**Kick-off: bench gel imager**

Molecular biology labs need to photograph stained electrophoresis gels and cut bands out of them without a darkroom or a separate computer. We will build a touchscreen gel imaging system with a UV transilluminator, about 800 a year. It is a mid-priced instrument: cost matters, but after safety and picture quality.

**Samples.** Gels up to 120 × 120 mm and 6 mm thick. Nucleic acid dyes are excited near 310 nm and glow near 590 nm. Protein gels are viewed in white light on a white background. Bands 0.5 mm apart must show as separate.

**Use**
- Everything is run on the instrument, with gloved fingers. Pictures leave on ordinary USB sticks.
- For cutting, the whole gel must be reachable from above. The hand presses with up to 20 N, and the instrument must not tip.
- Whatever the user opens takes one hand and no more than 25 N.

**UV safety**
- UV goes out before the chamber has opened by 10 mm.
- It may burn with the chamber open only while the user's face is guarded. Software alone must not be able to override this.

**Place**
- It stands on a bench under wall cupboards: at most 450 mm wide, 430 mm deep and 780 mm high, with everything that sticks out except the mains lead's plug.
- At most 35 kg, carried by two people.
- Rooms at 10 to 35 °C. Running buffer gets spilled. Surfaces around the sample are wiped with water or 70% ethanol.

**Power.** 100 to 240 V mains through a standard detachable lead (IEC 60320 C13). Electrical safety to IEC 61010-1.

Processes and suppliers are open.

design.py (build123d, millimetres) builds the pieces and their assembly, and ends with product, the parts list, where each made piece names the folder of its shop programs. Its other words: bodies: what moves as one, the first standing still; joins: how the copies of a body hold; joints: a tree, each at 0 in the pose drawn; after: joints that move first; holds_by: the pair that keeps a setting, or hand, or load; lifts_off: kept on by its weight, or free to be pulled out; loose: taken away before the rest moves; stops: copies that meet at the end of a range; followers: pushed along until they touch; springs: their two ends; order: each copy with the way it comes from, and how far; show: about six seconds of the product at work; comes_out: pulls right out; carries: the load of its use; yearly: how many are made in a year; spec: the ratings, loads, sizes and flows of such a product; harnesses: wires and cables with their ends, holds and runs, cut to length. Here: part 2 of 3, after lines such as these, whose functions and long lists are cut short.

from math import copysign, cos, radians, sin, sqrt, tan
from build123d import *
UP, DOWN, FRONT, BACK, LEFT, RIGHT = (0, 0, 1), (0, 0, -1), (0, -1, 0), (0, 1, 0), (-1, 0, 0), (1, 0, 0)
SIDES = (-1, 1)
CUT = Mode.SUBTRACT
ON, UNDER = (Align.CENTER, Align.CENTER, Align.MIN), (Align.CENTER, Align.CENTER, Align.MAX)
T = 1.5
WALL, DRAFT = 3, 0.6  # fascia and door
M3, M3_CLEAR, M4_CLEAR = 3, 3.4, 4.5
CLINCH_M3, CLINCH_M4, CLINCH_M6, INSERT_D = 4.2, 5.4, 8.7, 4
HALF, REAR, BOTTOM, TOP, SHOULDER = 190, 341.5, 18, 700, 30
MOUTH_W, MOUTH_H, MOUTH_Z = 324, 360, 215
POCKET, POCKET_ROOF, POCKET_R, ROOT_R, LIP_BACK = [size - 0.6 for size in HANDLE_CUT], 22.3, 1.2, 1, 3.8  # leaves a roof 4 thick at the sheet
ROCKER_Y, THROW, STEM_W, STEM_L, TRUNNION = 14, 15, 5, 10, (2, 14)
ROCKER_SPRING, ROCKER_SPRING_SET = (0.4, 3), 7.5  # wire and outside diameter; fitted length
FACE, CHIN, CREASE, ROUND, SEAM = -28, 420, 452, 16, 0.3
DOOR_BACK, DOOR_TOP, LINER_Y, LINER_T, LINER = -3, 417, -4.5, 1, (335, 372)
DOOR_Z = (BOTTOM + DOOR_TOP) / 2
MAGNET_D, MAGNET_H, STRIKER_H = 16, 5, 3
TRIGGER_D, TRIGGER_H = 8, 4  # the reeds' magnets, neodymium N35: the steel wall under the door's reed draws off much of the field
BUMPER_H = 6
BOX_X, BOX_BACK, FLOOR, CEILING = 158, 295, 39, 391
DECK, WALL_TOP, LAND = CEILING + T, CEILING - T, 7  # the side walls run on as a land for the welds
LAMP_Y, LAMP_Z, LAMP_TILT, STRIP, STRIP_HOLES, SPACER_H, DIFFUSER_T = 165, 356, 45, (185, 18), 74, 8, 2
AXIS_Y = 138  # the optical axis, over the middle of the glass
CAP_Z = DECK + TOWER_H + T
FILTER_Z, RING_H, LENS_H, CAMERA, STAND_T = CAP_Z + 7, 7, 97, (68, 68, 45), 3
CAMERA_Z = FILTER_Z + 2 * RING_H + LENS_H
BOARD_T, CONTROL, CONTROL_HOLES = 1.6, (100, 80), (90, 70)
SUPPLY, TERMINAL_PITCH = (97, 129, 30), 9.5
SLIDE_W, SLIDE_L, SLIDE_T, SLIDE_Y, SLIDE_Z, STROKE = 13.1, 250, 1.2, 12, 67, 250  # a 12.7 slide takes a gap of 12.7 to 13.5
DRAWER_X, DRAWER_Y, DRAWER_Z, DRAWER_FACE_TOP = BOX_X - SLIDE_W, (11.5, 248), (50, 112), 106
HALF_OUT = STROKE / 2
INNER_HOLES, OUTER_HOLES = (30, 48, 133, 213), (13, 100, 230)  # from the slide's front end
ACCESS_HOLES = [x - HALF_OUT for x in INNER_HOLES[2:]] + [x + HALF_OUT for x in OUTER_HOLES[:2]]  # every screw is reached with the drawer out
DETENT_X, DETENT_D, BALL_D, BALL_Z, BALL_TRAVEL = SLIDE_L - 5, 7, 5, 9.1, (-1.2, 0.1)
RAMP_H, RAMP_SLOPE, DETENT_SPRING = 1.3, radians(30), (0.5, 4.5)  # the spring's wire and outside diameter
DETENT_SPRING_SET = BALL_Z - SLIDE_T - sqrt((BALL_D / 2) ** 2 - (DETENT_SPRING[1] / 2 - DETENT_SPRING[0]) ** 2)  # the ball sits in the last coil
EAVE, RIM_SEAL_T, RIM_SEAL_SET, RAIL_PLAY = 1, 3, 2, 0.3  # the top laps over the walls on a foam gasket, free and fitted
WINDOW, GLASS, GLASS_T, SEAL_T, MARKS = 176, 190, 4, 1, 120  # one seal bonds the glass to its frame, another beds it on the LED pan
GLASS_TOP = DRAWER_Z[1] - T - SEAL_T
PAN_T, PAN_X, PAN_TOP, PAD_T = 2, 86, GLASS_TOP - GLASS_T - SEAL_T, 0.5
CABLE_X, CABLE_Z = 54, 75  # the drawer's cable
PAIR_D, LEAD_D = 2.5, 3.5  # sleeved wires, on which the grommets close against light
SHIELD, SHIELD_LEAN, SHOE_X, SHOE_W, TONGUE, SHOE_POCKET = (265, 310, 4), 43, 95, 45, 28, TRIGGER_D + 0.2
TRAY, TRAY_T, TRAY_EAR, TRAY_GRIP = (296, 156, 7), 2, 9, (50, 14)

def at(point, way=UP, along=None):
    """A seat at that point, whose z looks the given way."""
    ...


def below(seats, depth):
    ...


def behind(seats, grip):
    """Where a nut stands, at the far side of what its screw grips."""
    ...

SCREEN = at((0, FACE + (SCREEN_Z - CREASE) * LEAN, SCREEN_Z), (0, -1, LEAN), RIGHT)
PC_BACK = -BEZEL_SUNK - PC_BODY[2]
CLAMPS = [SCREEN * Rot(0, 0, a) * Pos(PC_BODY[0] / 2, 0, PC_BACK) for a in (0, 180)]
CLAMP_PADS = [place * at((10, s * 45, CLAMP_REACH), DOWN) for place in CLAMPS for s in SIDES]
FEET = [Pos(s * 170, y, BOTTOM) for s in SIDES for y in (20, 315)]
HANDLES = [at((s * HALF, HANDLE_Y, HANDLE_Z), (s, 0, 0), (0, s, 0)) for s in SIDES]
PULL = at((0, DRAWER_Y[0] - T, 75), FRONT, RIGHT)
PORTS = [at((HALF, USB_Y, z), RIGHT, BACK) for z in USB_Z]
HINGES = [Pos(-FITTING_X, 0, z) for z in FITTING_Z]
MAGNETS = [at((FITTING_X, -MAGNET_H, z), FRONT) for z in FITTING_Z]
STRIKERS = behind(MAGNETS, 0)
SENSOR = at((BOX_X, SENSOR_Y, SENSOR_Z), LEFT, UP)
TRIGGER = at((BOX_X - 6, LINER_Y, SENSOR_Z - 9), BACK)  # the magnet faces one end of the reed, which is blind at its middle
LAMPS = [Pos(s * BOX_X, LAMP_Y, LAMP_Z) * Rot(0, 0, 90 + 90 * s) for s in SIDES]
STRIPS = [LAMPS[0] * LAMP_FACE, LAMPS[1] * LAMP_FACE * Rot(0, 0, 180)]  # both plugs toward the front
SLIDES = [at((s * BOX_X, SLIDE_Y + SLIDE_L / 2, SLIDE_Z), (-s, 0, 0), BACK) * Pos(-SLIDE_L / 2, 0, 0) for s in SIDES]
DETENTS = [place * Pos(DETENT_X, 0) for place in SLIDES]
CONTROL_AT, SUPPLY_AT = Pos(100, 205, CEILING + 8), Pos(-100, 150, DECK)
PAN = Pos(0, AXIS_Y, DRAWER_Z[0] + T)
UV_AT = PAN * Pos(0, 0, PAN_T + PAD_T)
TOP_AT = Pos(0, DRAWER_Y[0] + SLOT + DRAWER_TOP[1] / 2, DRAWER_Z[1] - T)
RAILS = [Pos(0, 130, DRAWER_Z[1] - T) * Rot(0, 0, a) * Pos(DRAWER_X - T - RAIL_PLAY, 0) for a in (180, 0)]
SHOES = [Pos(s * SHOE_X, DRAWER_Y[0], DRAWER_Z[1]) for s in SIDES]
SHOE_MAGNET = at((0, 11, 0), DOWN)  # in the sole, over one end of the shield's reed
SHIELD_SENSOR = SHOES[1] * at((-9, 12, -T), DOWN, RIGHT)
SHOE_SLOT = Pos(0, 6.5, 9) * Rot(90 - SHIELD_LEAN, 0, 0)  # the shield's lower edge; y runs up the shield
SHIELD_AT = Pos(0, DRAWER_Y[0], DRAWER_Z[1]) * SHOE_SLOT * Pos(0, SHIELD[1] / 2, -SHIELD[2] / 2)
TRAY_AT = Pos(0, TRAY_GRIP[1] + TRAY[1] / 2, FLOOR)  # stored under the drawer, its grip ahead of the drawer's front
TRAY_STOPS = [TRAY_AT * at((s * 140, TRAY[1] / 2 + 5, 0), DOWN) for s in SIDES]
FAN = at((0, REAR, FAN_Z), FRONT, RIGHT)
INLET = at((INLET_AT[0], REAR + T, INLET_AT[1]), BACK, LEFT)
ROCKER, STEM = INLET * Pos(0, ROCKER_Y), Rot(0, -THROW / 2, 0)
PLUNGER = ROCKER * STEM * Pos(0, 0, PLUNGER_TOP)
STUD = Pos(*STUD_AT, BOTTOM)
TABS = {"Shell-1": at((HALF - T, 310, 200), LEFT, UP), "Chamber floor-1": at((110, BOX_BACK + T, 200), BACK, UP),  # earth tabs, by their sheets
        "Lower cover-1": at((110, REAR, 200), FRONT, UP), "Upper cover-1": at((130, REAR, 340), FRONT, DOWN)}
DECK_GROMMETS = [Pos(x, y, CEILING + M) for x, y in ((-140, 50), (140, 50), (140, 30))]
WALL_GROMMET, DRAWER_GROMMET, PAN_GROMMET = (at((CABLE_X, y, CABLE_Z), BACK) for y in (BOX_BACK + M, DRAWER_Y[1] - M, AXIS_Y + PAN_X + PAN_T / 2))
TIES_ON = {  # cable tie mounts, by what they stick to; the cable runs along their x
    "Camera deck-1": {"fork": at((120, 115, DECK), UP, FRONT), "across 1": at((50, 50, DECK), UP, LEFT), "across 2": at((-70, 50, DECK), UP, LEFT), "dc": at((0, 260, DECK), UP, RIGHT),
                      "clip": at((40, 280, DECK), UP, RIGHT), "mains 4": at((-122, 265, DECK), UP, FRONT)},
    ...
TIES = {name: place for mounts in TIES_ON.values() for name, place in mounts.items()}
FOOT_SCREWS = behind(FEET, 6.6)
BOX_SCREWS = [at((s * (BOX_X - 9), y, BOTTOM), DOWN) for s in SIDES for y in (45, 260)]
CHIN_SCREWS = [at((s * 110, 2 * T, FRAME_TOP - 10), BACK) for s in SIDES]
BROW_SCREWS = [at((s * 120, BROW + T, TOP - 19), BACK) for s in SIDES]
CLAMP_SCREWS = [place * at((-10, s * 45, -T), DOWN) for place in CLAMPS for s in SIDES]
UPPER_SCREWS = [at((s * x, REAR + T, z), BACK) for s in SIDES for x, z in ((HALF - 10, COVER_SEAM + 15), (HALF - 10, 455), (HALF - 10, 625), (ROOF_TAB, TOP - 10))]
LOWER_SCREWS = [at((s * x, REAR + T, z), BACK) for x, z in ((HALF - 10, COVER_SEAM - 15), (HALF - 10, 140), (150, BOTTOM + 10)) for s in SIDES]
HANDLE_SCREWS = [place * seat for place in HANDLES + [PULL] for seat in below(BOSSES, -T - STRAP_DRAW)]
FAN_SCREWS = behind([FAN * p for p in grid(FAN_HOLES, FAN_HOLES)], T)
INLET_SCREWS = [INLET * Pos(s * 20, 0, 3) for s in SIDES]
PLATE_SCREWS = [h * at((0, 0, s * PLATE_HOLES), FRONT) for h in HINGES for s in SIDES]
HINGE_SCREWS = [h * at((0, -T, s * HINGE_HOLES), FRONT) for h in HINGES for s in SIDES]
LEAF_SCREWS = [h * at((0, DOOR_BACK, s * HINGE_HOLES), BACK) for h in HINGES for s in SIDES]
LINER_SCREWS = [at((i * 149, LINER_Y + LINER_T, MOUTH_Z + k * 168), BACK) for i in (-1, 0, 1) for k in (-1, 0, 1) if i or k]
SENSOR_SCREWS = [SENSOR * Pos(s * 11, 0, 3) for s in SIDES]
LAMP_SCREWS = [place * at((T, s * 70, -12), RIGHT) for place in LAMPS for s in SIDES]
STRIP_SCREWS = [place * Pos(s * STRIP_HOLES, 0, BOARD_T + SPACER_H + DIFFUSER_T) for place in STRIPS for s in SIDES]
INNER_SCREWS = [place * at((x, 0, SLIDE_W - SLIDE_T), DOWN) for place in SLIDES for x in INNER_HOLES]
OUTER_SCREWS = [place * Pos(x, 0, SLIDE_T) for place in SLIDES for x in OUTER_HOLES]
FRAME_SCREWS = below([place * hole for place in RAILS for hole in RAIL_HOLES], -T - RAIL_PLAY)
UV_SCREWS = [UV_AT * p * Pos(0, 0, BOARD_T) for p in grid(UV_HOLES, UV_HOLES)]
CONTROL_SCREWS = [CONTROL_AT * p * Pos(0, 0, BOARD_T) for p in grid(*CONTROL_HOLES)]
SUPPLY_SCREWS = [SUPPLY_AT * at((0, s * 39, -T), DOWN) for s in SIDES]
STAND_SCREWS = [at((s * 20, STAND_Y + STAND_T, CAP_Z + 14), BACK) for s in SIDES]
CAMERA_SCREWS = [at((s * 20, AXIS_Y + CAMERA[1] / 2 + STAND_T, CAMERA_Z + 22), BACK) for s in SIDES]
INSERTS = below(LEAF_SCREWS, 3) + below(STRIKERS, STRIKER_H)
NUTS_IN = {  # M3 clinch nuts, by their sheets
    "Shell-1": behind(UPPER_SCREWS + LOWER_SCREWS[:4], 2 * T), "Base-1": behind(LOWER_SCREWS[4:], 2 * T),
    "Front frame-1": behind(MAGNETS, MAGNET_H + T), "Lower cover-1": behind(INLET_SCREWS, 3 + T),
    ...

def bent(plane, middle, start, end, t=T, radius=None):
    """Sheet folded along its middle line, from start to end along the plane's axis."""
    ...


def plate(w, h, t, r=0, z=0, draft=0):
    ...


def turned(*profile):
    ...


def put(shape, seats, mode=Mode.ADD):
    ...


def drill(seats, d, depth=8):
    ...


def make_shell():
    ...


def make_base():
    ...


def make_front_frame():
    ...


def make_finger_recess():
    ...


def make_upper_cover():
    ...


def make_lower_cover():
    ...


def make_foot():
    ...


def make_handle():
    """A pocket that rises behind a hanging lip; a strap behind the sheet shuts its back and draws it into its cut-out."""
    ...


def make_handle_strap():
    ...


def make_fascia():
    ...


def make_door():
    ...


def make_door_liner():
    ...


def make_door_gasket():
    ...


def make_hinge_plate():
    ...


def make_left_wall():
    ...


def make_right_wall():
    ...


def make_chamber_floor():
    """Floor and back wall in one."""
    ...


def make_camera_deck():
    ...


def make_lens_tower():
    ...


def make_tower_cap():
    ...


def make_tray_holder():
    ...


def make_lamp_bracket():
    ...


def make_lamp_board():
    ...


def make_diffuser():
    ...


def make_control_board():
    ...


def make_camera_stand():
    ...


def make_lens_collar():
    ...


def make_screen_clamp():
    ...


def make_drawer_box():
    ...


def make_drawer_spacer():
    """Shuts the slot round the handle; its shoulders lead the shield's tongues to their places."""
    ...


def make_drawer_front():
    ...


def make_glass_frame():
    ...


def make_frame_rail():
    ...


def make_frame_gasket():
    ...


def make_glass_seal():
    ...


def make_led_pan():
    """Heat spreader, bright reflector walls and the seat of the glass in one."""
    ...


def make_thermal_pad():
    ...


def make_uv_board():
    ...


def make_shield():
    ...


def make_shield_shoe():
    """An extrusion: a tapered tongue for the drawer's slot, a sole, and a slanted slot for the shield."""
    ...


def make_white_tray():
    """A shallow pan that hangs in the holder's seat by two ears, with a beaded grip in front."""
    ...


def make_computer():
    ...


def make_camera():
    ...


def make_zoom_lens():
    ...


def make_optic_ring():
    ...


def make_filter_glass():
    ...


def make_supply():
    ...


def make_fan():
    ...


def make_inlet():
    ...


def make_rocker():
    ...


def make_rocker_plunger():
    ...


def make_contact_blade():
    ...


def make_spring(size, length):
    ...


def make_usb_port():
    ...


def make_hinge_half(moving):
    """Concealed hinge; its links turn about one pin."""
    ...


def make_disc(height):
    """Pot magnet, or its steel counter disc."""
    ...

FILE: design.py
def make_sensor():
    with BuildPart() as sensor:
        add(plate(32, 14, 3, 1))
        put(plate(32, 3.5, 7, 1), [Pos(0, -5.25)])
        drill([Pos(s * 11, 0, 3) for s in SIDES], 3.2, 3)
    return sensor.part


def make_slide_member(web, flange, half, holes, d):
    """One of the three channels of a 35 mm ball slide: web and flanges from and to, across the slide, and half its height inside and outside."""
    middle = [Pos(SLIDE_L / 2, 0)]
    with BuildPart() as member:
        put(plate(SLIDE_L, 2 * half[1], SLIDE_T, z=web), middle)
        put(plate(SLIDE_L, half[1] - half[0], flange[1] - flange[0], z=flange[0]), [middle[0] * Pos(0, s * sum(half) / 2) for s in SIDES])
        drill([Pos(x, 0, SLIDE_W) for x in holes], d, SLIDE_W)
    return member.part


def make_slide_outer():
    """With the end tab, and the detent's sleeve, whose lip is closed over the ball."""
    face, lip = BALL_Z + BALL_D / 2 + BALL_TRAVEL[0], BALL_Z + BALL_TRAVEL[1]
    with BuildPart() as outer:
        add(make_slide_member(0, (0, 10), (16.3, 17.5), OUTER_HOLES, M4_CLEAR))
        put(plate(SLIDE_T, 26, face), [Pos(SLIDE_L + SLIDE_T / 2, 0)])
        with Locations((DETENT_X, 0)):
            Cylinder(DETENT_D / 2, face, align=ON)
        with Locations((DETENT_X, 0, lip)):
            Cylinder(BALL_D / 2 + 0.05, lip - SLIDE_T, align=UNDER, mode=CUT)
            Sphere(BALL_D / 2, mode=CUT)
    return outer.part


def make_slide_runner():
    with BuildPart() as runner:
        add(make_slide_member(5.5, (5.5, 11.5), (11.1, 16.2), ACCESS_HOLES, 10))
        put(plate(2 * (SLIDE_L - DETENT_X) + DETENT_D + 2, DETENT_D + 2, SLIDE_W, 3), [Pos(SLIDE_L, 0)], CUT)  # clears the detent
    return runner.part


def make_slide_inner():
    web, run = SLIDE_W - SLIDE_T, RAMP_H / tan(RAMP_SLOPE)
    foot = DETENT_X + (BALL_D / 2 - (web - BALL_Z) * cos(RAMP_SLOPE)) / sin(RAMP_SLOPE)
    with BuildPart() as inner:
        add(make_slide_member(web, (7, SLIDE_W), (9.8, 11), INNER_HOLES, M4_CLEAR))
        with BuildSketch(Plane.XZ):  # the detent's ramp; its rear flank is the lead-in
            Polygon((foot, web), (foot + run, web - RAMP_H), (foot + 2 * run, web), align=None)
        extrude(amount=BALL_D / 2, both=True)
    return inner.part


def make_grommet(t, bore):
    a, b, r = t / 2, t / 2 + 1.5, bore / 2
    return turned((r, -b), (7, -b), (7, -a), (5, -a), (5, a), (7, a), (7, b), (r, b))


def make_tie_mount():
    with BuildPart() as mount:
        add(plate(19, 19, 1.2, 2))
        add(plate(9, 4, 4))
        add(plate(5, 4, 1.6, z=1.2), mode=CUT)
    return mount.part


def make_earth_tab():
    return bent(Plane.XZ, [(-8, 0.4), (0, 0.4), (3, 4), (13, 4)], -3.15, 3.15, t=0.8)  # for a 6.3 x 0.8 receptacle


def make_screw(d, length, head_d, head_h):
    with BuildPart() as screw:
        add(turned((0, -length), (0.38 * d, -length), (d / 2, 0.12 * d - length), (d / 2, 0), (head_d / 2, 0), (head_d / 2, 0.4 * head_h), (0.28 * head_d, head_h), (0, head_h)))
        put(plate(d, 0.22 * d, head_h, z=0.45 * head_h), [Rot(0, 0, a) for a in (0, 90)], CUT)
    return screw.part


def make_sunk_screw(length):
    with BuildPart() as screw:
        add(turned((0, -length), (1.5, -length), (1.5, -1.86), (3.35, 0), (0, 0)))
        with BuildSketch():
            RegularPolygon(1, 6, major_radius=False)
        extrude(amount=-1.2, mode=CUT)
    return screw.part


def make_tube(bore, d, height, z=0):
    return turned((bore / 2, z), (d / 2, z), (d / 2, z + height), (bore / 2, z + height))


def make_clinch_nut(d, shank, body, height):
    return turned((d / 2, -0.9), (shank / 2, -0.9), (shank / 2, 0), (body / 2, 0), (body / 2, height), (d / 2, height))


def make_nut():
    with BuildPart() as nut:
        with BuildSketch():
            RegularPolygon(3.5, 6, major_radius=False)
            Circle(2, mode=CUT)
        extrude(amount=3.2)
    return nut.part


if __name__ == "__main__":
    handle, foot, shoe, clamp, tie = make_handle(), make_foot(), make_shield_shoe(), make_screen_clamp(), make_tie_mount()
    bracket, strip, diffuser, optic, port = make_lamp_bracket(), make_lamp_board(), make_diffuser(), make_optic_ring(), make_usb_port()
    backing, hinge, leaf, magnet, striker = make_hinge_plate(), make_hinge_half(False), make_hinge_half(True), make_disc(MAGNET_H), make_disc(STRIKER_H)
    outer, runner, inner = make_slide_outer(), make_slide_runner(), make_slide_inner()
    ball, detent_spring = Sphere(BALL_D / 2), make_spring(DETENT_SPRING, DETENT_SPRING_SET)
    m3x6, m3x8, m3x16 = (make_screw(3, length, 5.6, 2.4) for length in (6, 8, 16))
    m4x6, m4x8, m4x35 = (make_screw(4, length, 8, 3.1) for length in (6, 8, 35))
    button, m6, tapping_3, tapping_4 = make_screw(3, 6, 5.7, 1.65), make_screw(6, 12, 10.5, 3.3), make_screw(2.9, 9.5, 5.5, 2.4), make_screw(4.2, 13, 8, 3.5)
    sunk_6, sunk_8, nut, grommet, lead_grommet = make_sunk_screw(6), make_sunk_screw(8), make_nut(), make_grommet(T, PAIR_D), make_grommet(T, LEAD_D)
    rail, seal, trigger = make_frame_rail(), make_glass_seal(), Cylinder(TRIGGER_D / 2, TRIGGER_H, align=ON)
    strap, tab, pad, lock_nut = make_handle_strap(), make_earth_tab(), turned((0, 0), (5, 0), (4.2, -BUMPER_H), (0, -BUMPER_H)), nut + make_tube(4, 6.6, 1.8, 3.2)
    clinch_3, clinch_4, clinch_6 = make_clinch_nut(3, CLINCH_M3, 6.3, 1.5), make_clinch_nut(4, CLINCH_M4, 7.9, 2), make_clinch_nut(6, CLINCH_M6, 11, 4)
    washer, standoff, insert, spacer = make_tube(6.4, 12, 1.6), make_tube(3, CLINCH_M3, 8), make_tube(3, INSERT_D, 6, -6), make_tube(3.2, 6, SPACER_H)
    assembly = Compound(children=[
        Location() * make_base(),  # Base-1
        Location() * make_shell(),  # Shell-1
        Location() * make_front_frame(),  # Front frame-1
        Location() * make_finger_recess(),  # Finger recess-1
        Location() * make_upper_cover(),  # Upper cover-1
        Location() * make_lower_cover(),  # Lower cover-1
        *[place * foot for place in FEET],  # Foot
        *[place * handle for place in HANDLES + [PULL]],  # Handle
        *[place * strap for place in HANDLES + [PULL]],  # Handle strap
        *[place * port for place in PORTS],  # USB port
        Location() * make_fascia(),  # Fascia-1
        SCREEN * make_computer(),  # Panel computer-1
        SCREEN * plate(211, 158, 1),  # Display-1
        *[place * clamp for place in CLAMPS],  # Screen clamp
        *[place * pad for place in CLAMP_PADS],  # Clamp pad
        Location() * make_door(),  # Door-1
        Location() * make_door_liner(),  # Door liner-1
        at((0, LINER_Y + LINER_T, MOUTH_Z), BACK, RIGHT) * make_door_gasket(),  # Door gasket-1
        *[place * at((0, T, 0), FRONT, RIGHT) * backing for place in HINGES],  # Hinge plate
        *[place * hinge for place in HINGES],  # Hinge body
        *[place * leaf for place in HINGES],  # Hinge leaf
        *[place * magnet for place in MAGNETS],  # Door magnet
        *[place * striker for place in STRIKERS],  # Striker
        *[place * trigger for place in below([TRIGGER, SHOES[1] * SHOE_MAGNET], TRIGGER_H)],  # Sensor magnet
        SENSOR * make_sensor(),  # Door sensor-1
        SHIELD_SENSOR * plate(23, 6, 6, 1),  # Shield sensor-1
        Location() * make_chamber_floor(),  # Chamber floor-1
        Location() * make_left_wall(),  # Left wall-1
        Location() * make_right_wall(),  # Right wall-1
        Location() * make_camera_deck(),  # Camera deck-1
        Pos(0, AXIS_Y, DECK) * make_lens_tower(),  # Lens tower-1
        Location() * make_tower_cap(),  # Tower cap-1
        Location() * make_tray_holder(),  # Tray holder-1
        *[place * bracket for place in LAMPS],  # Lamp bracket
        *[place * strip for place in STRIPS],  # Lamp board
        *[place * diffuser for place in below(STRIPS, -BOARD_T - SPACER_H)],  # Diffuser
        Location() * make_camera_stand(),  # Camera stand-1
        Pos(0, AXIS_Y, CAMERA_Z) * make_camera(),  # Camera-1
        Pos(0, AXIS_Y, CAMERA_Z - LENS_H) * make_zoom_lens(),  # Zoom lens-1
        Pos(0, AXIS_Y, FILTER_Z + RING_H) * optic,  # Close-up lens-1
        Pos(0, AXIS_Y, FILTER_Z) * optic,  # Emission filter-1
        Pos(0, AXIS_Y, CAP_Z) * make_lens_collar(),  # Lens collar-1
        CONTROL_AT * make_control_board(),  # Control board-1
        SUPPLY_AT * make_supply(),  # Power supply-1
        FAN * make_fan(),  # Fan-1
        INLET * make_inlet(),  # Mains inlet-1
        ROCKER * make_rocker(),  # Rocker-1
        PLUNGER * make_rocker_plunger(),  # Rocker plunger-1
        PLUNGER * make_spring(ROCKER_SPRING, ROCKER_SPRING_SET),  # Rocker spring-1
        ROCKER * make_contact_blade(),  # Contact blade-1
        *[place * outer for place in SLIDES],  # Slide outer
        *[place * runner for place in SLIDES],  # Slide runner
        *[place * inner for place in SLIDES],  # Slide inner
        *[place * ball for place in below(DETENTS, -BALL_Z)],  # Detent ball
        *[place * detent_spring for place in below(DETENTS, -SLIDE_T)],  # Detent spring
        Location() * make_drawer_box(),  # Drawer box-1
        Location() * make_drawer_front(),  # Drawer front-1
        Location() * make_drawer_spacer(),  # Drawer spacer-1
        TOP_AT * make_glass_frame(),  # Glass frame-1
        *[place * rail for place in RAILS],  # Frame rail
        TOP_AT * Pos(0, 0, -RIM_SEAL_T) * make_frame_gasket(),  # Frame gasket-1
        Pos(0, AXIS_Y, GLASS_TOP - GLASS_T) * make_filter_glass(),  # Filter glass-1
        *[Pos(0, AXIS_Y, z) * seal for z in (GLASS_TOP, PAN_TOP)],  # Glass seal
        PAN * make_led_pan(),  # LED pan-1
        PAN * Pos(0, 0, PAN_T) * make_thermal_pad(),  # Thermal pad-1
        UV_AT * make_uv_board(),  # UV board-1
        SHIELD_AT * make_shield(),  # Shield-1
        *[place * shoe for place in SHOES],  # Shield shoe
        TRAY_AT * make_white_tray(),  # White tray-1
        *[place * pad for place in TRAY_STOPS],  # Tray stop
        Pos(0, AXIS_Y, GLASS_TOP) * plate(120, 100, 6, 1),  # Gel-1
        *[place * grommet for place in DECK_GROMMETS],  # Grommet
        *[place * lead_grommet for place in (WALL_GROMMET, DRAWER_GROMMET)],  # Lead grommet
        PAN_GROMMET * make_grommet(PAN_T, 6),  # Pan grommet-1
        *[place * tie for place in TIES.values()],  # Tie mount
        STUD * turned((0, 0), (2, 0), (2, 12), (0, 12)),  # Earth stud-1
        STUD * make_tube(4.3, 8, 0.5, T),  # Earth washer-1
        STUD * Pos(0, 0, T + 1.3) * nut,  # Earth nut-1
        *[place * tab for place in TABS.values()],  # Earth tab
        *[place * clinch_3 for seats in NUTS_IN.values() for place in seats],  # Sheet nut
        *[place * tapping_3 for place in HANDLE_SCREWS],  # Handle screw
        *[place * clinch_6 for place in below(FEET, -T)],  # Foot nut
        *[place * washer for place in below(FOOT_SCREWS, 1.6)],  # Foot washer
        *[place * m6 for place in FOOT_SCREWS],  # Foot screw
        *[place * clinch_4 for place in behind(BOX_SCREWS, 2 * T)],  # Box nut
        *[place * m4x6 for place in BOX_SCREWS],  # Box screw
        *[place * tapping_4 for place in CHIN_SCREWS + BROW_SCREWS],  # Fascia screw
        *[place * m4x6 for place in CLAMP_SCREWS],  # Clamp screw
        *[place * m3x6 for place in UPPER_SCREWS + LOWER_SCREWS],  # Cover screw
        *[place * m4x35 for place in FAN_SCREWS],  # Fan screw
        *[place * lock_nut for place in behind(FAN_SCREWS, T + 25)],  # Fan nut
        *[place * m3x8 for place in INLET_SCREWS],  # Inlet screw
        *[place * button for place in PLATE_SCREWS],  # Plate screw
        *[place * sunk_6 for place in HINGE_SCREWS],  # Hinge screw
        *[place * insert for place in INSERTS],  # Insert
        *[place * sunk_8 for place in LEAF_SCREWS],  # Leaf screw
        *[place * sunk_8 for place in STRIKERS],  # Striker screw
        *[place * sunk_8 for place in MAGNETS],  # Magnet screw
        *[place * tapping_3 for place in LINER_SCREWS],  # Liner screw
        *[place * m3x8 for place in SENSOR_SCREWS],  # Sensor screw
        *[place * m3x6 for place in LAMP_SCREWS],  # Lamp screw
        *[place * spacer for place in below(STRIP_SCREWS, SPACER_H + DIFFUSER_T)],  # Spacer
        *[place * m3x16 for place in STRIP_SCREWS],  # Diffuser screw
        *[place * clinch_4 for place in behind(INNER_SCREWS, SLIDE_T + T)],  # Drawer nut
        *[place * m4x6 for place in INNER_SCREWS],  # Drawer screw
        *[place * clinch_4 for place in behind(OUTER_SCREWS, SLIDE_T + T)],  # Slide nut
        *[place * m4x6 for place in OUTER_SCREWS],  # Slide screw
        *[place * button for place in FRAME_SCREWS],  # Frame screw
        *[place * m3x8 for place in UV_SCREWS],  # UV board screw
        *[place * standoff for place in below(CONTROL_SCREWS, BOARD_T + 8)],  # Standoff
        *[place * m3x6 for place in CONTROL_SCREWS],  # Board screw
        *[place * m3x6 for place in SUPPLY_SCREWS],  # Supply screw
        *[place * clinch_4 for place in behind(STAND_SCREWS, STAND_T + T)],  # Stand nut
        *[place * m4x8 for place in STAND_SCREWS + CAMERA_SCREWS],  # Stand screw
    ])


def made(name, material, finish, **more):
    return {name: {"folder": name.lower().replace(" ", "_"), "material": material, "finish": finish, **more}}


def bought(what, *names, **more):
    return {name: {"bought": what, **more} for name in names}


def thread(male, d, pitch, start, end):
    return {"male": male, "d": d, "pitch": pitch, "from": tuple(start), "to": tuple(end)}


def tapped(place, seats, d, pitch, start, end):
    """The threads in a bought unit that stands at place."""
    return [thread(False, d, pitch, *((place.inverse() * seat * Pos(0, 0, -z)).position for z in (start, end))) for seat in seats]


def some(name, first, last=None):
    """The copies first to last, or the first so many."""
    return [f"{name}-{k}" for k in (range(first, last + 1) if last else range(1, first + 1))]


def step(names, way, travel=30, **more):
    return {"put": names if isinstance(names, list) else [names], "from": tuple(way), "travel": travel, **more}


def driven(name, seats, first=1, travel=20, **more):
    """Steps that put each copy along the z of its seat."""
    ways = {}
    for k, seat in enumerate(seats, first):
        ways.setdefault(tuple(round(v, 4) + 0 for v in Plane(seat).z_dir), []).append(f"{name}-{k}")
    return [step(names, way, travel, **more) for way, names in ways.items()]


def nuts(sheet):
    first = sum(len(NUTS_IN[other]) for other in list(NUTS_IN)[:list(NUTS_IN).index(sheet)])
    return some("Sheet nut", first + 1, first + len(NUTS_IN[sheet]))


def fitted(sheet):
    """Steps that take a sheet, press its M3 nuts in and weld its earth tab on."""
    seats = [*zip(nuts(sheet), NUTS_IN[sheet])] if sheet in NUTS_IN else []
    seats += [(TAB[sheet], TABS[sheet])] if sheet in TABS else []
    return [{"put": [sheet]}, *[step(name, Plane(seat).z_dir, 5) for name, seat in seats]]


def extended(ends, way):
    """The slides run out: what is at their far end, and the runners half as far."""
    return {**dict.fromkeys(ends, (0, way * STROKE, 0)), **dict.fromkeys(some("Slide runner", 2), (0, way * HALF_OUT, 0))}


def joined(how, host, *names):
    return [[name, host, how] for name in names]


def spot(place, *point):
    return tuple((place * Pos(*point)).position)


STEEL, WHITE, BLACK = "steel DC01", "#f1f1f4 paint", "#151517 paint"
FILTER_THREADS = [thread(False, 46, 0.75, (0, 0, 0), (0, 0, 4)), thread(True, 46, 0.75, (0, 0, RING_H), (0, 0, RING_H + 3))]
INLET_UNIT = "IEC C14 inlet with fuse T2A and rocker switch 250 V, 5 N, plunger coil 1.65 N/mm, free length 10"
SLIDE_UNIT = "ball slide 35 x 250, full extension, hold-in detent 7 N, coil 2 N/mm, free length 10"
PIECES = {
    **made("Base", STEEL, WHITE), **made("Shell", STEEL, WHITE), **made("Front frame", STEEL, WHITE), **made("Finger recess", STEEL, WHITE),
    **made("Upper cover", STEEL, "#45464b paint"), **made("Lower cover", STEEL, "#45464b paint"),
    **made("Foot", "rubber NBR", "black rubber"), **made("Handle", "ABS", "#202127 plastic"), **made("Handle strap", STEEL, "zinc steel"),
    **made("Fascia", "ABS V0", "#f1f1f4 plastic"), **made("Screen clamp", STEEL, "zinc steel"),
    **made("Door", "ABS V0", "#f1f1f4 plastic", inside=BLACK), **made("Door liner", "aluminium 5052-H32", "#2a2b30 paint"),
    **made("Hinge plate", STEEL, "zinc steel"), **made("Door gasket", "foam", "black foam"),  # open-cell polyurethane, 3.5 kPa at 30%
    **made("Chamber floor", STEEL, BLACK), **made("Left wall", STEEL, BLACK), **made("Right wall", STEEL, BLACK),
    **made("Camera deck", STEEL, BLACK), **made("Lens tower", "mild steel S235", BLACK), **made("Tower cap", STEEL, BLACK), **made("Tray holder", STEEL, BLACK),
    **made("Lamp bracket", STEEL, BLACK), **made("Lamp board", "FR4", "white"), **made("Diffuser", "acrylic", "translucent white plastic"),
    **made("Camera stand", "aluminium 5052-H32", "aluminium"), **made("Lens collar", "foam", "black foam"), **made("Control board", "FR4", "green"),
    **made("Drawer box", STEEL, BLACK), **made("Drawer front", STEEL, BLACK), **made("Drawer spacer", STEEL, BLACK),
    **made("Glass frame", "stainless steel 304", "stainless steel"), **made("Frame rail", "stainless steel 304", "stainless steel"),
    **made("Frame gasket", "foam", "black foam"),  # closed-cell EPDM
    **made("Glass seal", "silicone", "black rubber"), **made("LED pan", "aluminium 5052-H32", "aluminium"),
    **made("Thermal pad", "silicone", "grey rubber"), **made("UV board", "FR4", "white"),
    **made("Shield", "polycarbonate", "#d8400c clear"), **made("Shield shoe", "aluminium 6063-T6", "black anodised aluminium"),  # the shield's sheet is hard-coated on both faces
    **made("White tray", "PP", "white plastic"),  # it hangs in the tray holder for protein gels, and is kept under the drawer
    **bought("agarose gel 120 x 100 x 6", "Gel", finish="#ffb070 clear", material="agarose", grams=72, prop=True),
    **bought("10.4 inch touch panel computer 12 V 25 W", "Panel computer", finish="#17171f plastic", material="aluminium", grams=2100,
             threads=tapped(SCREEN, CLAMP_SCREWS, 4, 0.7, T, 9)),
    **bought("10.4 inch touch panel computer 12 V 25 W", "Display", finish="#174f9c plastic", material="LCD module", grams=100),
    **bought("monochrome USB camera 3072 x 2048, C-mount, 5 V 2 W", "Camera", finish="black anodised aluminium", material="aluminium", grams=300,
             threads=[thread(False, 25.4, 0.794, (0, 0, 0), (0, 0, 5)), *tapped(Pos(0, AXIS_Y, CAMERA_Z), CAMERA_SCREWS, 4, 0.7, STAND_T, 11)]),
    **bought("motorised zoom lens 8-48 mm F1.0, C-mount, focus from 0.75 m, three motors 12 V 0.5 W", "Zoom lens", finish="black plastic", material="aluminium", grams=400,
             threads=[thread(True, 25.4, 0.794, (0, 0, LENS_H), (0, 0, LENS_H + 4)), FILTER_THREADS[0]]),
    **bought("close-up lens +2 dioptres, M46", "Close-up lens", finish="clear", material="glass", grams=25, threads=FILTER_THREADS),
    **bought("band-pass filter 590/60 nm, M46", "Emission filter", finish="#e07010 clear", material="glass", grams=25, threads=FILTER_THREADS),
    **bought("UV band-pass filter, black glass ZWB1, 190 x 190 x 4", "Filter glass", finish="#140a20 glass", material="glass", grams=380),
    **bought("enclosed power supply 100-240 V to 12 V 100 W", "Power supply", finish="aluminium", material="aluminium", grams=340,
             threads=tapped(SUPPLY_AT, SUPPLY_SCREWS, 3, 0.5, T, 8)),
    **bought("fan 120 x 25, 12 V 2 W", "Fan", finish="black plastic", material="PBT-GF30", grams=140),
    **bought(INLET_UNIT, "Mains inlet", finish="black plastic", material="PA6", grams=35),
    **bought(INLET_UNIT, "Rocker", finish="red plastic", material="PA6", grams=2),
    **bought(INLET_UNIT, "Rocker plunger", finish="white plastic", material="PA6", grams=0.06),
    **bought(INLET_UNIT, "Contact blade", finish="silver", material="brass", grams=0.2),
    **bought(INLET_UNIT, "Rocker spring", finish="zinc steel", material="spring steel", grams=0.1),
    **bought("snap-in USB 3.0 type A panel socket with lead", "USB port", finish="white plastic", inside="black plastic", material="PA6", grams=8),
    **bought("reed switch door sensor, normally open, 0.5 A", "Door sensor", finish="grey plastic", material="PA6", grams=5),  # closes at 2 mT, opens at 1.4: 5 mm ajar
    **bought("self-adhesive reed switch 23 x 6 x 6, normally open, 0.5 A", "Shield sensor", finish="grey plastic", material="ABS", grams=2),
    **bought("concealed hinge 13 x 44, 180 degrees", "Hinge body", "Hinge leaf", finish="nickel", material="zinc", grams=20),
    **bought("countersunk ferrite pot magnet 16 x 5, 14 N", "Door magnet", finish="blackened steel", material="ferrite magnet", grams=5),
    **bought("countersunk steel counter disc 16 x 3", "Striker", finish="nickel", material="steel", grams=4),
    **bought(SLIDE_UNIT, "Slide outer", finish="zinc steel", material="steel", grams=110),
    **bought(SLIDE_UNIT, "Slide runner", "Slide inner", finish="zinc steel", material="steel", grams=80),
    **bought(SLIDE_UNIT, "Detent ball", finish="chrome", material="bearing steel", grams=0.5),
    **bought(SLIDE_UNIT, "Detent spring", finish="zinc steel", material="spring steel", grams=0.15),
    **bought(f"rubber sealing grommet {PAIR_D} x 10 x 1.5", "Grommet", finish="black rubber", material="rubber"),
    **bought(f"rubber sealing grommet {LEAD_D} x 10 x 1.5", "Lead grommet", finish="black rubber", material="rubber"),
    **bought("rubber grommet 6 x 10 x 2", "Pan grommet", finish="black rubber", material="rubber"),
    **bought("adhesive cable tie mount 19 x 19", "Tie mount", finish="black plastic", material="PA6"),
    **bought("nylon spacer 3.2 x 6 x 8", "Spacer", finish="white plastic", material="PA6"),
    **bought("toothed lock washer DIN 6798 A, M4", "Earth washer", finish="zinc steel", material="steel"),
    **bought("weld-on earth tab 6.3 x 0.8", "Earth tab", finish="nickel", material="steel"), **bought("FOOT 10x6", "Clamp pad", "Tray stop"), **bought("ISO10511 M4", "Fan nut"),
    **bought(f"MAGNET {TRIGGER_D}x{TRIGGER_H}", "Sensor magnet"), **bought("STUD M4x12", "Earth stud"), **bought("STANDOFF M3x8", "Standoff"), **bought("INSERT M3x6", "Insert"),
    **bought("CLINCH M6", "Foot nut"), **bought("CLINCH M4", "Box nut", "Drawer nut", "Slide nut", "Stand nut"), **bought("ISO4032 M4", "Earth nut"),
    **bought("CLINCH M3", "Sheet nut"),  # the four in the stainless rails are of the hardened kind
    **bought("ISO7089 M6", "Foot washer"), **bought("ISO7380 M6x12", "Foot screw"), **bought("ISO7380 M3x6", "Plate screw", "Frame screw", finish="zinc steel"),
    **bought("ISO7045 M3x6", "Cover screw", "Lamp screw", "Board screw", "Supply screw"),
    **bought("ISO7045 M3x8", "UV board screw", "Inlet screw", "Sensor screw"), **bought("ISO7045 M3x16", "Diffuser screw"),
    **bought("ISO7045 M4x6", "Box screw", "Clamp screw", "Drawer screw", "Slide screw"), **bought("ISO7045 M4x8", "Stand screw"), **bought("ISO7045 M4x35", "Fan screw"),
    **bought("ISO10642 M3x6", "Hinge screw", finish="zinc steel"), **bought("ISO10642 M3x8", "Leaf screw", "Magnet screw", "Striker screw", finish="zinc steel"),
    **bought("TAPPING 2.9x9.5", "Liner screw", "Handle screw", finish="blackened steel"), **bought("TAPPING 4.2x13", "Fascia screw"),
}

TIE = {name: f"Tie mount-{k}" for k, name in enumerate(TIES, 1)}
TAB = {sheet: f"Earth tab-{k}" for k, sheet in enumerate(TABS, 1)}
NORMAL = Plane(SCREEN).z_dir
SWUNG = (-30, 0, 0)
DOOR = ["Door-1", "Door liner-1", "Door gasket-1", "Sensor magnet-1", *some("Insert", 6), *some("Liner screw", 8), *some("Striker", 2),
        *some("Striker screw", 2), *some("Hinge leaf", 2), *some("Leaf screw", 4)]

DRAWER = ["Drawer box-1", "Drawer front-1", "Drawer spacer-1", "Handle-3", "Handle strap-3", *some("Handle screw", 5, 6), "Glass frame-1", *some("Frame rail", 2),
          "Frame gasket-1", "Filter glass-1", *some("Glass seal", 2), "Shield sensor-1", "LED pan-1", "Thermal pad-1", "UV board-1", "Lead grommet-2", "Pan grommet-1",
          TIE["drawer"], TIE["reed 1"], TIE["reed 2"], *nuts("Drawer box-1"), *nuts("Frame rail-1"), *nuts("Frame rail-2"), *some("Slide inner", 2), *some("Drawer nut", 8),
          *some("Drawer screw", 8), *some("Frame screw", 4), *some("UV board screw", 4)]
OUTERS = [*some("Slide outer", 2), *some("Detent ball", 2), *some("Detent spring", 2)]
ORDER = [
    *fitted("Base-1"), step(some("Foot nut", 4), UP), step("Earth stud-1", DOWN),
    {"group": "front frame", "steps": fitted("Front frame-1")}, step("@front frame", FRONT), step("Finger recess-1", BACK),
    {"group": "shell", "steps": fitted("Shell-1")}, step("@shell", UP, 700),
    step(some("Foot", 4), DOWN), step(some("Foot washer", 4), DOWN), step(some("Foot screw", 4), DOWN),
    step(some("Hinge plate", 2), BACK), step(some("Plate screw", 4), FRONT), step(some("Door magnet", 2), FRONT), step(some("Magnet screw", 2), FRONT),
    {"group": "dark box", "steps": [
        {"group": "left wall", "steps": [*fitted("Left wall-1"), step(some("Box nut", 2), UP), step(some("Slide nut", 3), LEFT)]},
        {"group": "right wall", "steps": [*fitted("Right wall-1"), step(some("Box nut", 3, 4), UP), step(some("Slide nut", 4, 6), RIGHT)]},
        {"group": "cap", "steps": [{"put": ["Tower cap-1"]}, step(some("Stand nut", 2), FRONT)]},
        {"group": "deck", "steps": [{"put": ["Camera deck-1"]}, step(some("Standoff", 4), DOWN), step("Lens tower-1", UP), step("@cap", UP)]},
        *fitted("Chamber floor-1"), step("@left wall", LEFT), step("@right wall", RIGHT), step("Tray holder-1", UP, 200), step("@deck", UP),
        step(some("Tray stop", 2), UP), step(some("Grommet", 3), UP), step("Lead grommet-1", BACK),
        *[move for k in (1, 2) for move in (
            {"group": f"lamp {k}", "steps": [
                *fitted(f"Lamp bracket-{k}"),
                *[step(names, Plane(STRIPS[k - 1]).z_dir) for names in (f"Lamp board-{k}", some("Spacer", 2 * k - 1, 2 * k), f"Diffuser-{k}", some("Diffuser screw", 2 * k - 1, 2 * k))]]},
            {"put": [f"@lamp {k}"], "path": [(-30 * SIDES[k - 1], 0, 0), (0, -300, 0)]})],
        *driven("Lamp screw", LAMP_SCREWS), step("Door sensor-1", FRONT), *driven("Sensor screw", SENSOR_SCREWS),
        step("Power supply-1", UP), step(some("Supply screw", 2), DOWN), step("Control board-1", UP), step(some("Board screw", 4), UP), step("Lens collar-1", UP),
        *driven("Tie mount", list(TIES.values())[:-len(TIES_ON["Drawer box-1"])]),
        {"group": "optics", "steps": [
            {"put": ["Camera-1"]}, step("Zoom lens-1", DOWN), step("Close-up lens-1", DOWN), step("Emission filter-1", DOWN),
            step("Camera stand-1", BACK), step(some("Stand screw", 3, 4), BACK)]},
        step("@optics", UP, 60), step(some("Stand screw", 2), BACK),
        {"group": "drawer", "steps": [
            *fitted("Drawer box-1"), *driven("Drawer nut", behind(INNER_SCREWS, 0)), step("Drawer spacer-1", FRONT), step("Drawer front-1", FRONT),
            step("Handle-3", FRONT, 40), step("Handle strap-3", BACK, 40), step(some("Handle screw", 5, 6), BACK),
            step("Lead grommet-2", BACK), step(TIE["drawer"], BACK), step([TIE["reed 1"], TIE["reed 2"]], UP, 70), step("LED pan-1", UP, 70), step("Pan grommet-1", FRONT),
            step("Thermal pad-1", UP, 70), step("UV board-1", UP, 70), step(some("UV board screw", 4), UP),
            *[{"group": f"rail {k}", "steps": fitted(f"Frame rail-{k}")} for k in (1, 2)],
            {"group": "framed glass", "steps": [
                {"put": ["Glass frame-1"]}, *[step(name, DOWN) for name in ("@rail 1", "@rail 2", "Frame gasket-1", "Glass seal-1", "Filter glass-1", "Shield sensor-1")]]},
            step("Glass seal-2", UP), step("@framed glass", UP), *driven("Frame screw", FRAME_SCREWS),
            *[step([f"{name}-{k}" for name in ("Slide outer", "Slide runner", "Slide inner", "Detent ball", "Detent spring")], way) for k, way in ((1, LEFT), (2, RIGHT))],
            *driven("Drawer screw", INNER_SCREWS, aside=extended(OUTERS, 1))]},
        step("@drawer", FRONT, 300), *driven("Slide screw", OUTER_SCREWS, aside=extended(DRAWER, -1))]},
    {"put": ["@dark box"], "path": [(0, 0, 17), (0, 360, 0)]}, step("Earth washer-1", UP), step(some("Box screw", 4), DOWN),
    step("Handle-1", LEFT, 40), step("Handle-2", RIGHT, 40), step("Handle strap-1", RIGHT, 40), step("Handle strap-2", LEFT, 40), *driven("Handle screw", HANDLE_SCREWS[:4]),
    step(some("USB port", 2), RIGHT),
    {"group": "screen", "steps": [
        *[{"group": f"clamp {k}", "steps": [{"put": [f"Screen clamp-{k}"]}, step(some("Clamp pad", 2 * k - 1, 2 * k), NORMAL)]} for k in (1, 2)],
        {"put": ["Fascia-1"]}, step(["Panel computer-1", "Display-1"], NORMAL, 70), step("@clamp 1", -NORMAL, 60), step("@clamp 2", -NORMAL, 60), *driven("Clamp screw", CLAMP_SCREWS)]},
    step("@screen", FRONT, 120), step(some("Fascia screw", 4), BACK, 350),
    {"group": "door", "steps": [
        {"put": ["Door-1"]}, step(some("Insert", 6), BACK), step("Sensor magnet-1", BACK), step("Door liner-1", BACK), step(some("Liner screw", 8), BACK),
        step("Door gasket-1", BACK), step(some("Striker", 2), BACK), step(some("Striker screw", 2), BACK),
        step(some("Hinge leaf", 2) + some("Hinge body", 2), BACK), step(some("Leaf screw", 4), BACK, aside=dict.fromkeys(some("Hinge body", 2), SWUNG))]},
    step("White tray-1", FRONT, 200), step("Gel-1", UP, 20),
    {"group": "shield", "steps": [{"put": ["Shield-1"]}, step(some("Shield shoe", 2), -Plane(SHOE_SLOT).y_dir, 40), step("Sensor magnet-2", DOWN)]},
    {"put": ["@shield"], "path": [(0, 0, 24), (0, -260, 0)]},
    step("@door", FRONT, 40), step(some("Hinge screw", 4), FRONT, aside=dict.fromkeys(DOOR, (-400, -10, 0))),
    step("Earth nut-1", UP),
    {"group": "lower cover", "steps": [
        *fitted("Lower cover-1"), step(["Mains inlet-1", "Rocker-1", "Rocker plunger-1", "Rocker spring-1", "Contact blade-1"], BACK), step(some("Inlet screw", 2), BACK)]},
    step("@lower cover", BACK, 50), step(some("Cover screw", 9, 14), BACK),
    {"group": "upper cover", "steps": [*fitted("Upper cover-1"), step("Fan-1", FRONT), step(some("Fan screw", 4), BACK, 40), step(some("Fan nut", 4), FRONT)]},
    step("@upper cover", BACK, 50), step(some("Cover screw", 8), BACK),
]


def socket(ref):
    return {"board": "Control board-1", "ref": ref}


def tied(d, *names, **more):
    """Cable ties round a bundle d across, on the mounts of those names."""
    return {name: {"tie": TIE[name], "at": spot(TIES[name], 0, 0, 4 + d / 2), "along": tuple(Plane(TIES[name]).x_dir), **more} for name in names}


def terminals(by, **pins):
    """Lugs under the supply's screws, which count from the middle of its strip."""
    places = {pin: spot(SUPPLY_AT, k * TERMINAL_PITCH, SUPPLY[1] / 2 - 7, 16) for pin, k in pins.items()}
    return {"on": "Power supply-1", "by": by, "at": tuple(sum(map(Vector, places.values()), Vector()) / len(places)), "out": BACK, "row": UP, "pins": places}


def pc_socket(by, x, y):
    return {"on": "Panel computer-1", "by": by, "at": spot(SCREEN, x, y, PC_BACK), "out": tuple(-NORMAL), "row": RIGHT}


def lead(copy, point, out):
    return {"on": copy, "by": "lead", "at": point, "out": out}


def usb(name, x, y, end, *way):
    return {"name": name, "after": "Fascia screw-1", "ends": {"pc": pc_socket("USB-A", x, y), "unit": end}, "runs": [["pc", *way, "unit"]],
            "cables": [{"kind": "USB cable", "d": 4, "from": "pc", "to": "unit", "amps": 0.5}]}


def sealed(grommet, places):
    return {name: {"by": name, "at": spot(place, 0, 0, 0), "along": tuple(-Plane(place).z_dir)} for name, place in zip(some(grommet, len(places)), places)}


def sleeved(*via):
    return {"via": list(via), "cover": "sleeve"}


LOOP_Y, LOOP = (DRAWER_Y[1] + BOX_BACK) / 2, ((-40, 16), (-110, 16), (-128, 0), (-110, -16), (-40, -16))  # the U behind the drawer
HARNESSES = [
    {"name": "Mains", "after": "Box screw-1",
     "ends": {"inlet": {"on": "Mains inlet-1", "by": "spade 4.8", "at": spot(INLET, 0, 10, -19), "out": FRONT,
                        "pins": {pin: spot(INLET, x, 10, -19) for pin, x in (("L", 8), ("N", 0), ("PE", -8))}},
              "stud": {"on": "Earth stud-1", "by": "ring M4", "at": spot(STUD, 0, 0, T + 0.5), "out": LEFT, "row": UP}, "supply": terminals("ring M3", L=-3, N=-2, PE=-1)},
     "holds": tied(5.5, "mains 1", "mains 2", "mains 3", "mains 4"),
     "runs": [["inlet", 90, "mains 1", 120, "mains 2", 120, "mains 3", 95, (-125, BOX_BACK + 2, DECK + 10), "mains 4", 55, "supply"], ["stud", 145, (-135, 312, 50), "mains 1"]],
     "wires": [["L", "inlet.L", "supply.L", "0.75 mm2 brown", 1], ["N", "inlet.N", "supply.N", "0.75 mm2 blue", 1],
               ["PE", "inlet.PE", "stud.1", "0.75 mm2 green-yellow"], ["PE", "stud.1", "supply.PE", "0.75 mm2 green-yellow"]]},
    {"name": "Bonding", "after": "Earth nut-1",
     "ends": {end: {"on": TAB[sheet], "by": "spade 6.3", "at": spot(place, 5, 0, 4), "out": tuple(Plane(place).x_dir), "row": tuple(Plane(place).y_dir)}
              for end, (sheet, place) in zip(("shell", "box", "lower", "upper"), TABS.items())},
     "runs": [["box", 130, "shell"], ["shell", 150, "lower"], ["lower", 140, "upper"]],
     "wires": [["PE", f"{a}.1", f"{b}.1", "0.75 mm2 green-yellow"] for a, b in (("box", "shell"), ("shell", "lower"), ("lower", "upper"))]},
    {"name": "Board power", "after": "Stand screw-1", "ends": {"supply": terminals("fork", minus=2, plus=3), "board": socket("J1")}, "holds": tied(4, "dc"),
     "runs": [["supply", 100, "dc", 105, (55, 245, DECK + 45), "board"]],
     "wires": [["VIN", "supply.plus", "board.1", "AWG18 red", 2.5], ["GND", "supply.minus", "board.2", "AWG18 black", 2.5]]},
    {"name": "Computer power", "after": "Fascia screw-1", "ends": {"supply": terminals("fork", minus=0, plus=1), "pc": pc_socket("barrel", -70, -60)}, "holds": tied(4, "computer"),
     "runs": [["supply", 110, (-92, 238, DECK + 30), "computer", 135, "pc"]],
     "wires": [["VIN", "supply.plus", "pc.1", "AWG18 red", 2.1], ["GND", "supply.minus", "pc.2", "AWG18 black", 2.1]]},
    {"name": "Lens", "after": "Stand screw-1", "ends": {"lens": lead("Zoom lens-1", (32, AXIS_Y + 15, CAMERA_Z - 50), RIGHT), "board": socket("J3")},
     "holds": tied(4, "tower"), "runs": [sleeved("lens", 130, (62, AXIS_Y + 18, 550), "tower", 110, "board")],
     "wires": [[f"{motor}_{n}", f"lens.{2 * k + n}", f"board.{2 * k + n}", f"AWG26 {colours[n - 1]}", 0.05]
               for k, (motor, *colours) in enumerate((("ZOOM", "red", "black"), ("FOCUS", "green", "blue"), ("IRIS", "yellow", "white"))) for n in (1, 2)]},
    {"name": "Chamber", "after": "Stand screw-1",
     "ends": {"board": {**socket("J5"), "fitted_in_place": True},
              "left": {"board": "Lamp board-1", "ref": "J1", "fitted_in_place": True}, "right": {"board": "Lamp board-2", "ref": "J1", "fitted_in_place": True},
              "sensor": lead("Door sensor-1", spot(SENSOR, 10, 7, 1.5), BACK)},
     "holds": {**tied(4, "fork"), **tied(3, "across 1", "across 2"), **sealed("Grommet", DECK_GROMMETS)},
     "runs": [["board", 85, (120, 150, DECK + 35), "fork"],
              sleeved("fork", 115, "across 1", 125, "across 2", 90, (-125, 50, DECK + 18), "Grommet-1", 45, "left"),
              sleeved("fork", 85, (135, 65, DECK + 18), "Grommet-2", 45, "right"), sleeved("fork", 110, (125, 40, DECK + 18), "Grommet-3", 35, "sensor")],
     "wires": [["AUX>FEED", "board.1", "left.1", "AWG26 red", 0.15], ["WHITE_RET>RETURN", "board.2", "left.2", "AWG26 black", 0.15],
               ["AUX>FEED", "board.3", "right.1", "AWG26 red", 0.15], ["WHITE_RET>RETURN", "board.4", "right.2", "AWG26 black", 0.15],
               ["+3V3", "board.5", "sensor.1", "AWG26 white", 0.01], ["DOOR", "board.6", "sensor.2", "AWG26 white", 0.01]]},
    {"name": "UV drawer", "after": "Slide screw-1",
     "ends": {"board": {**socket("J6"), "fitted_in_place": True}, "uv": {"board": "UV board-1", "ref": "J1", "after": "UV board screw-1"},
              "shield": lead("Shield sensor-1", spot(SHIELD_SENSOR, 11.5, 0, 3), RIGHT)},
     "holds": {**tied(LEAD_D, "uv 1", "uv 2", "uv 3", "loop", "drawer"), **tied(PAIR_D, "reed 1", "reed 2", after="UV board screw-1"), **sealed("Lead grommet", [WALL_GROMMET, DRAWER_GROMMET])},
     "runs": [sleeved("board", 150, (85, 280, DECK + 30), "uv 3", 120, "uv 2", 120, "uv 1", 55, "Lead grommet-1", 35, "loop",
                      330, *[(x, LOOP_Y + dy, CABLE_Z) for x, dy in LOOP], "drawer", 35, "Lead grommet-2"),
              ["Lead grommet-2", 55, spot(PAN_GROMMET, 0, 0, 0), (CABLE_X, AXIS_Y + PAN_X - 8, CABLE_Z + 8), "uv"],
              ["Lead grommet-2", 100, (70, 236, CABLE_Z), (105, 232, 62), "reed 1", 95, "reed 2", 145, (125, 60, 60), (120, 35, 95), "shield"]],
     "wires": [["+8V>FEED", "board.1", "uv.1", "AWG24 silicone red", 1.8], ["UV_RET>RETURN", "board.2", "uv.2", "AWG24 silicone black", 1.8],
               ["CUT_OUT", "board.3", "shield.1", "AWG26 silicone white", 0.01], ["SHIELD", "board.4", "shield.2", "AWG26 silicone white", 0.01]]},
    usb("Camera USB", 90, -15, {"on": "Camera-1", "by": "USB-B", "at": (CAMERA[0] / 2, AXIS_Y, CAMERA_Z + 25), "out": RIGHT, "row": BACK}, 170),
    usb("Board USB", 65, -60, socket("J2"), 140),
    usb("Lower port", 92, -68, lead("USB port-1", spot(PORTS[0], 0, 0, -24), LEFT), 270, (105, 200, 465)),
    usb("Upper port", 92, -48, lead("USB port-2", spot(PORTS[1], 0, 0, -24), LEFT), 260, (115, 200, 485)),
    {"name": "Fan", "after": "Earth nut-1", "ends": {"fan": lead("Fan-1", spot(FAN, 40, -60, 12), DOWN), "board": socket("J4")},
     "holds": tied(2, "clip"), "runs": [["fan", 230, (-30, 310, DECK + 40), (-15, 282, DECK + 10), "clip", 110, (85, 255, DECK + 35), "board"]],
     "wires": [["AUX", "fan.1", "board.1", "AWG26 red", 0.17], ["GND", "fan.2", "board.2", "AWG26 black", 0.17]]},
]


def act(name, joint, start, end, grip, point, by, curve, source="worked"):
    return {"act": name, "joint": joint, "from": start, "to": end, "grip": grip, "at": point, "hold": "Shell-1", "by": by, "curve": curve, "source": source}


DOOR_EDGE, PULL_LIP, HANDLE_ROOF = (HALF - WALL / 2, DOOR_BACK, DOOR_Z), spot(PULL, 0, 19, LIP_BACK), (0, POCKET_ROOF, -8)
CATCH = [*some("Door magnet", 2), ["Door gasket-1", "Front frame-1"]]  # the magnets pull with 28 N, the open-cell foam pushes back with 9
CLICK = ["Rocker plunger-1", "Contact blade-1"]
HOLD_IN = {f"{side} detent": [f"Detent ball-{k}", f"Slide inner-{k}"] for k, side in enumerate(("left", "right"), 1)}
ACTS = [
    act("key press", "rocker", 0, THROW, "Rocker-1", spot(ROCKER, 8, 0, 6.8), ["Rocker spring-1", CLICK], [[0, 5], [1, 4.8], [4, 2.5], [7.5, 0.6], [9, 0], [14, -2.3], [THROW, -2.4]]),
    act("door", "door", 0, 120, "Door-1", DOOR_EDGE, CATCH, [[0, 19], [0.05, 11], [0.25, 0], [2, 0.3], [120, 0.3]]),
    act("drawer", "right runner", 0, HALF_OUT, "Handle-3", PULL_LIP, [*some("Detent spring", 2), *HOLD_IN.values(), "grease"],
        [[0, 13], [1.2, 15], [2.4, 3], [3.6, -6.5], [4.9, -5.5], [5.1, 1.2], [8, 4], [HALF_OUT, 4]]),
    act("drawer, out to its stop", "drawer", 0, HALF_OUT, "Handle-3", PULL_LIP, ["the bought slides' grease and end stops"], [[0, 4], [HALF_OUT - 3, 5], [HALF_OUT, 15]], "usual for ball slides"),
    act("lift the shield off", "shield", 0, 30, "Shield-1", spot(SHIELD_AT, SHIELD[0] / 2 - 6, 0, 0), [["Shield shoe-1", "Glass frame-1"]], [[0, 6], [20, 5.5], [30, 5]]),
    act("lay the gel on the glass", "gel", 30, 0, "Gel-1", (60, AXIS_Y, GLASS_TOP + 4), ["its weight"], [[30, -0.7], [0, -0.7]]),
    act("draw the stored tray out", "tray", 0, 180, "White tray-1", spot(TRAY_AT, 0, 4 - TRAY[1] / 2 - TRAY_GRIP[1], TRAY[2]), [["White tray-1", "Chamber floor-1"]], [[0, 0.4], [180, 0.4]]),
    act("door, shut", "door", 120, 0, "Door-1", (HALF - 30, FACE, DOOR_Z), CATCH, [[120, 0.3], [2, 0.3], [0.25, 2], [0.05, -10], [0, -19]]),
    {"act": "lift", "mate": "bench", "grip": "Handle-2", "at": spot(HANDLES[1], *HANDLE_ROOF), "hold": "Handle-1", "by": ["its weight"], "curve": [[0, 0], [2, 292], [50, 292]], "source": "worked"},  # both handles share it
]
OPEN = {"door": 120}
RUNNERS = {"left runner": HALF_OUT, "right runner": HALF_OUT}
OUT = {**OPEN, **RUNNERS, "drawer": HALF_OUT}
product = {
    "name": "Touchscreen gel imager with UV transilluminator",
    "yearly": 800,
    "pieces": PIECES,
    "bodies": {
        "cabinet": ["Base-1"],
        "door": DOOR,
        "left runner": ["Slide runner-1"],
        "right runner": ["Slide runner-2"],
        "drawer": DRAWER,
        "shield": ["Shield-1", *some("Shield shoe", 2), "Sensor magnet-2"],
        "tray": ["White tray-1"],
        "gel": ["Gel-1"],
        "rocker": ["Rocker-1", "Rocker spring-1"],
        "plunger": ["Rocker plunger-1"],
        "left detent": ["Detent ball-1"],
        "right detent": ["Detent ball-2"]},
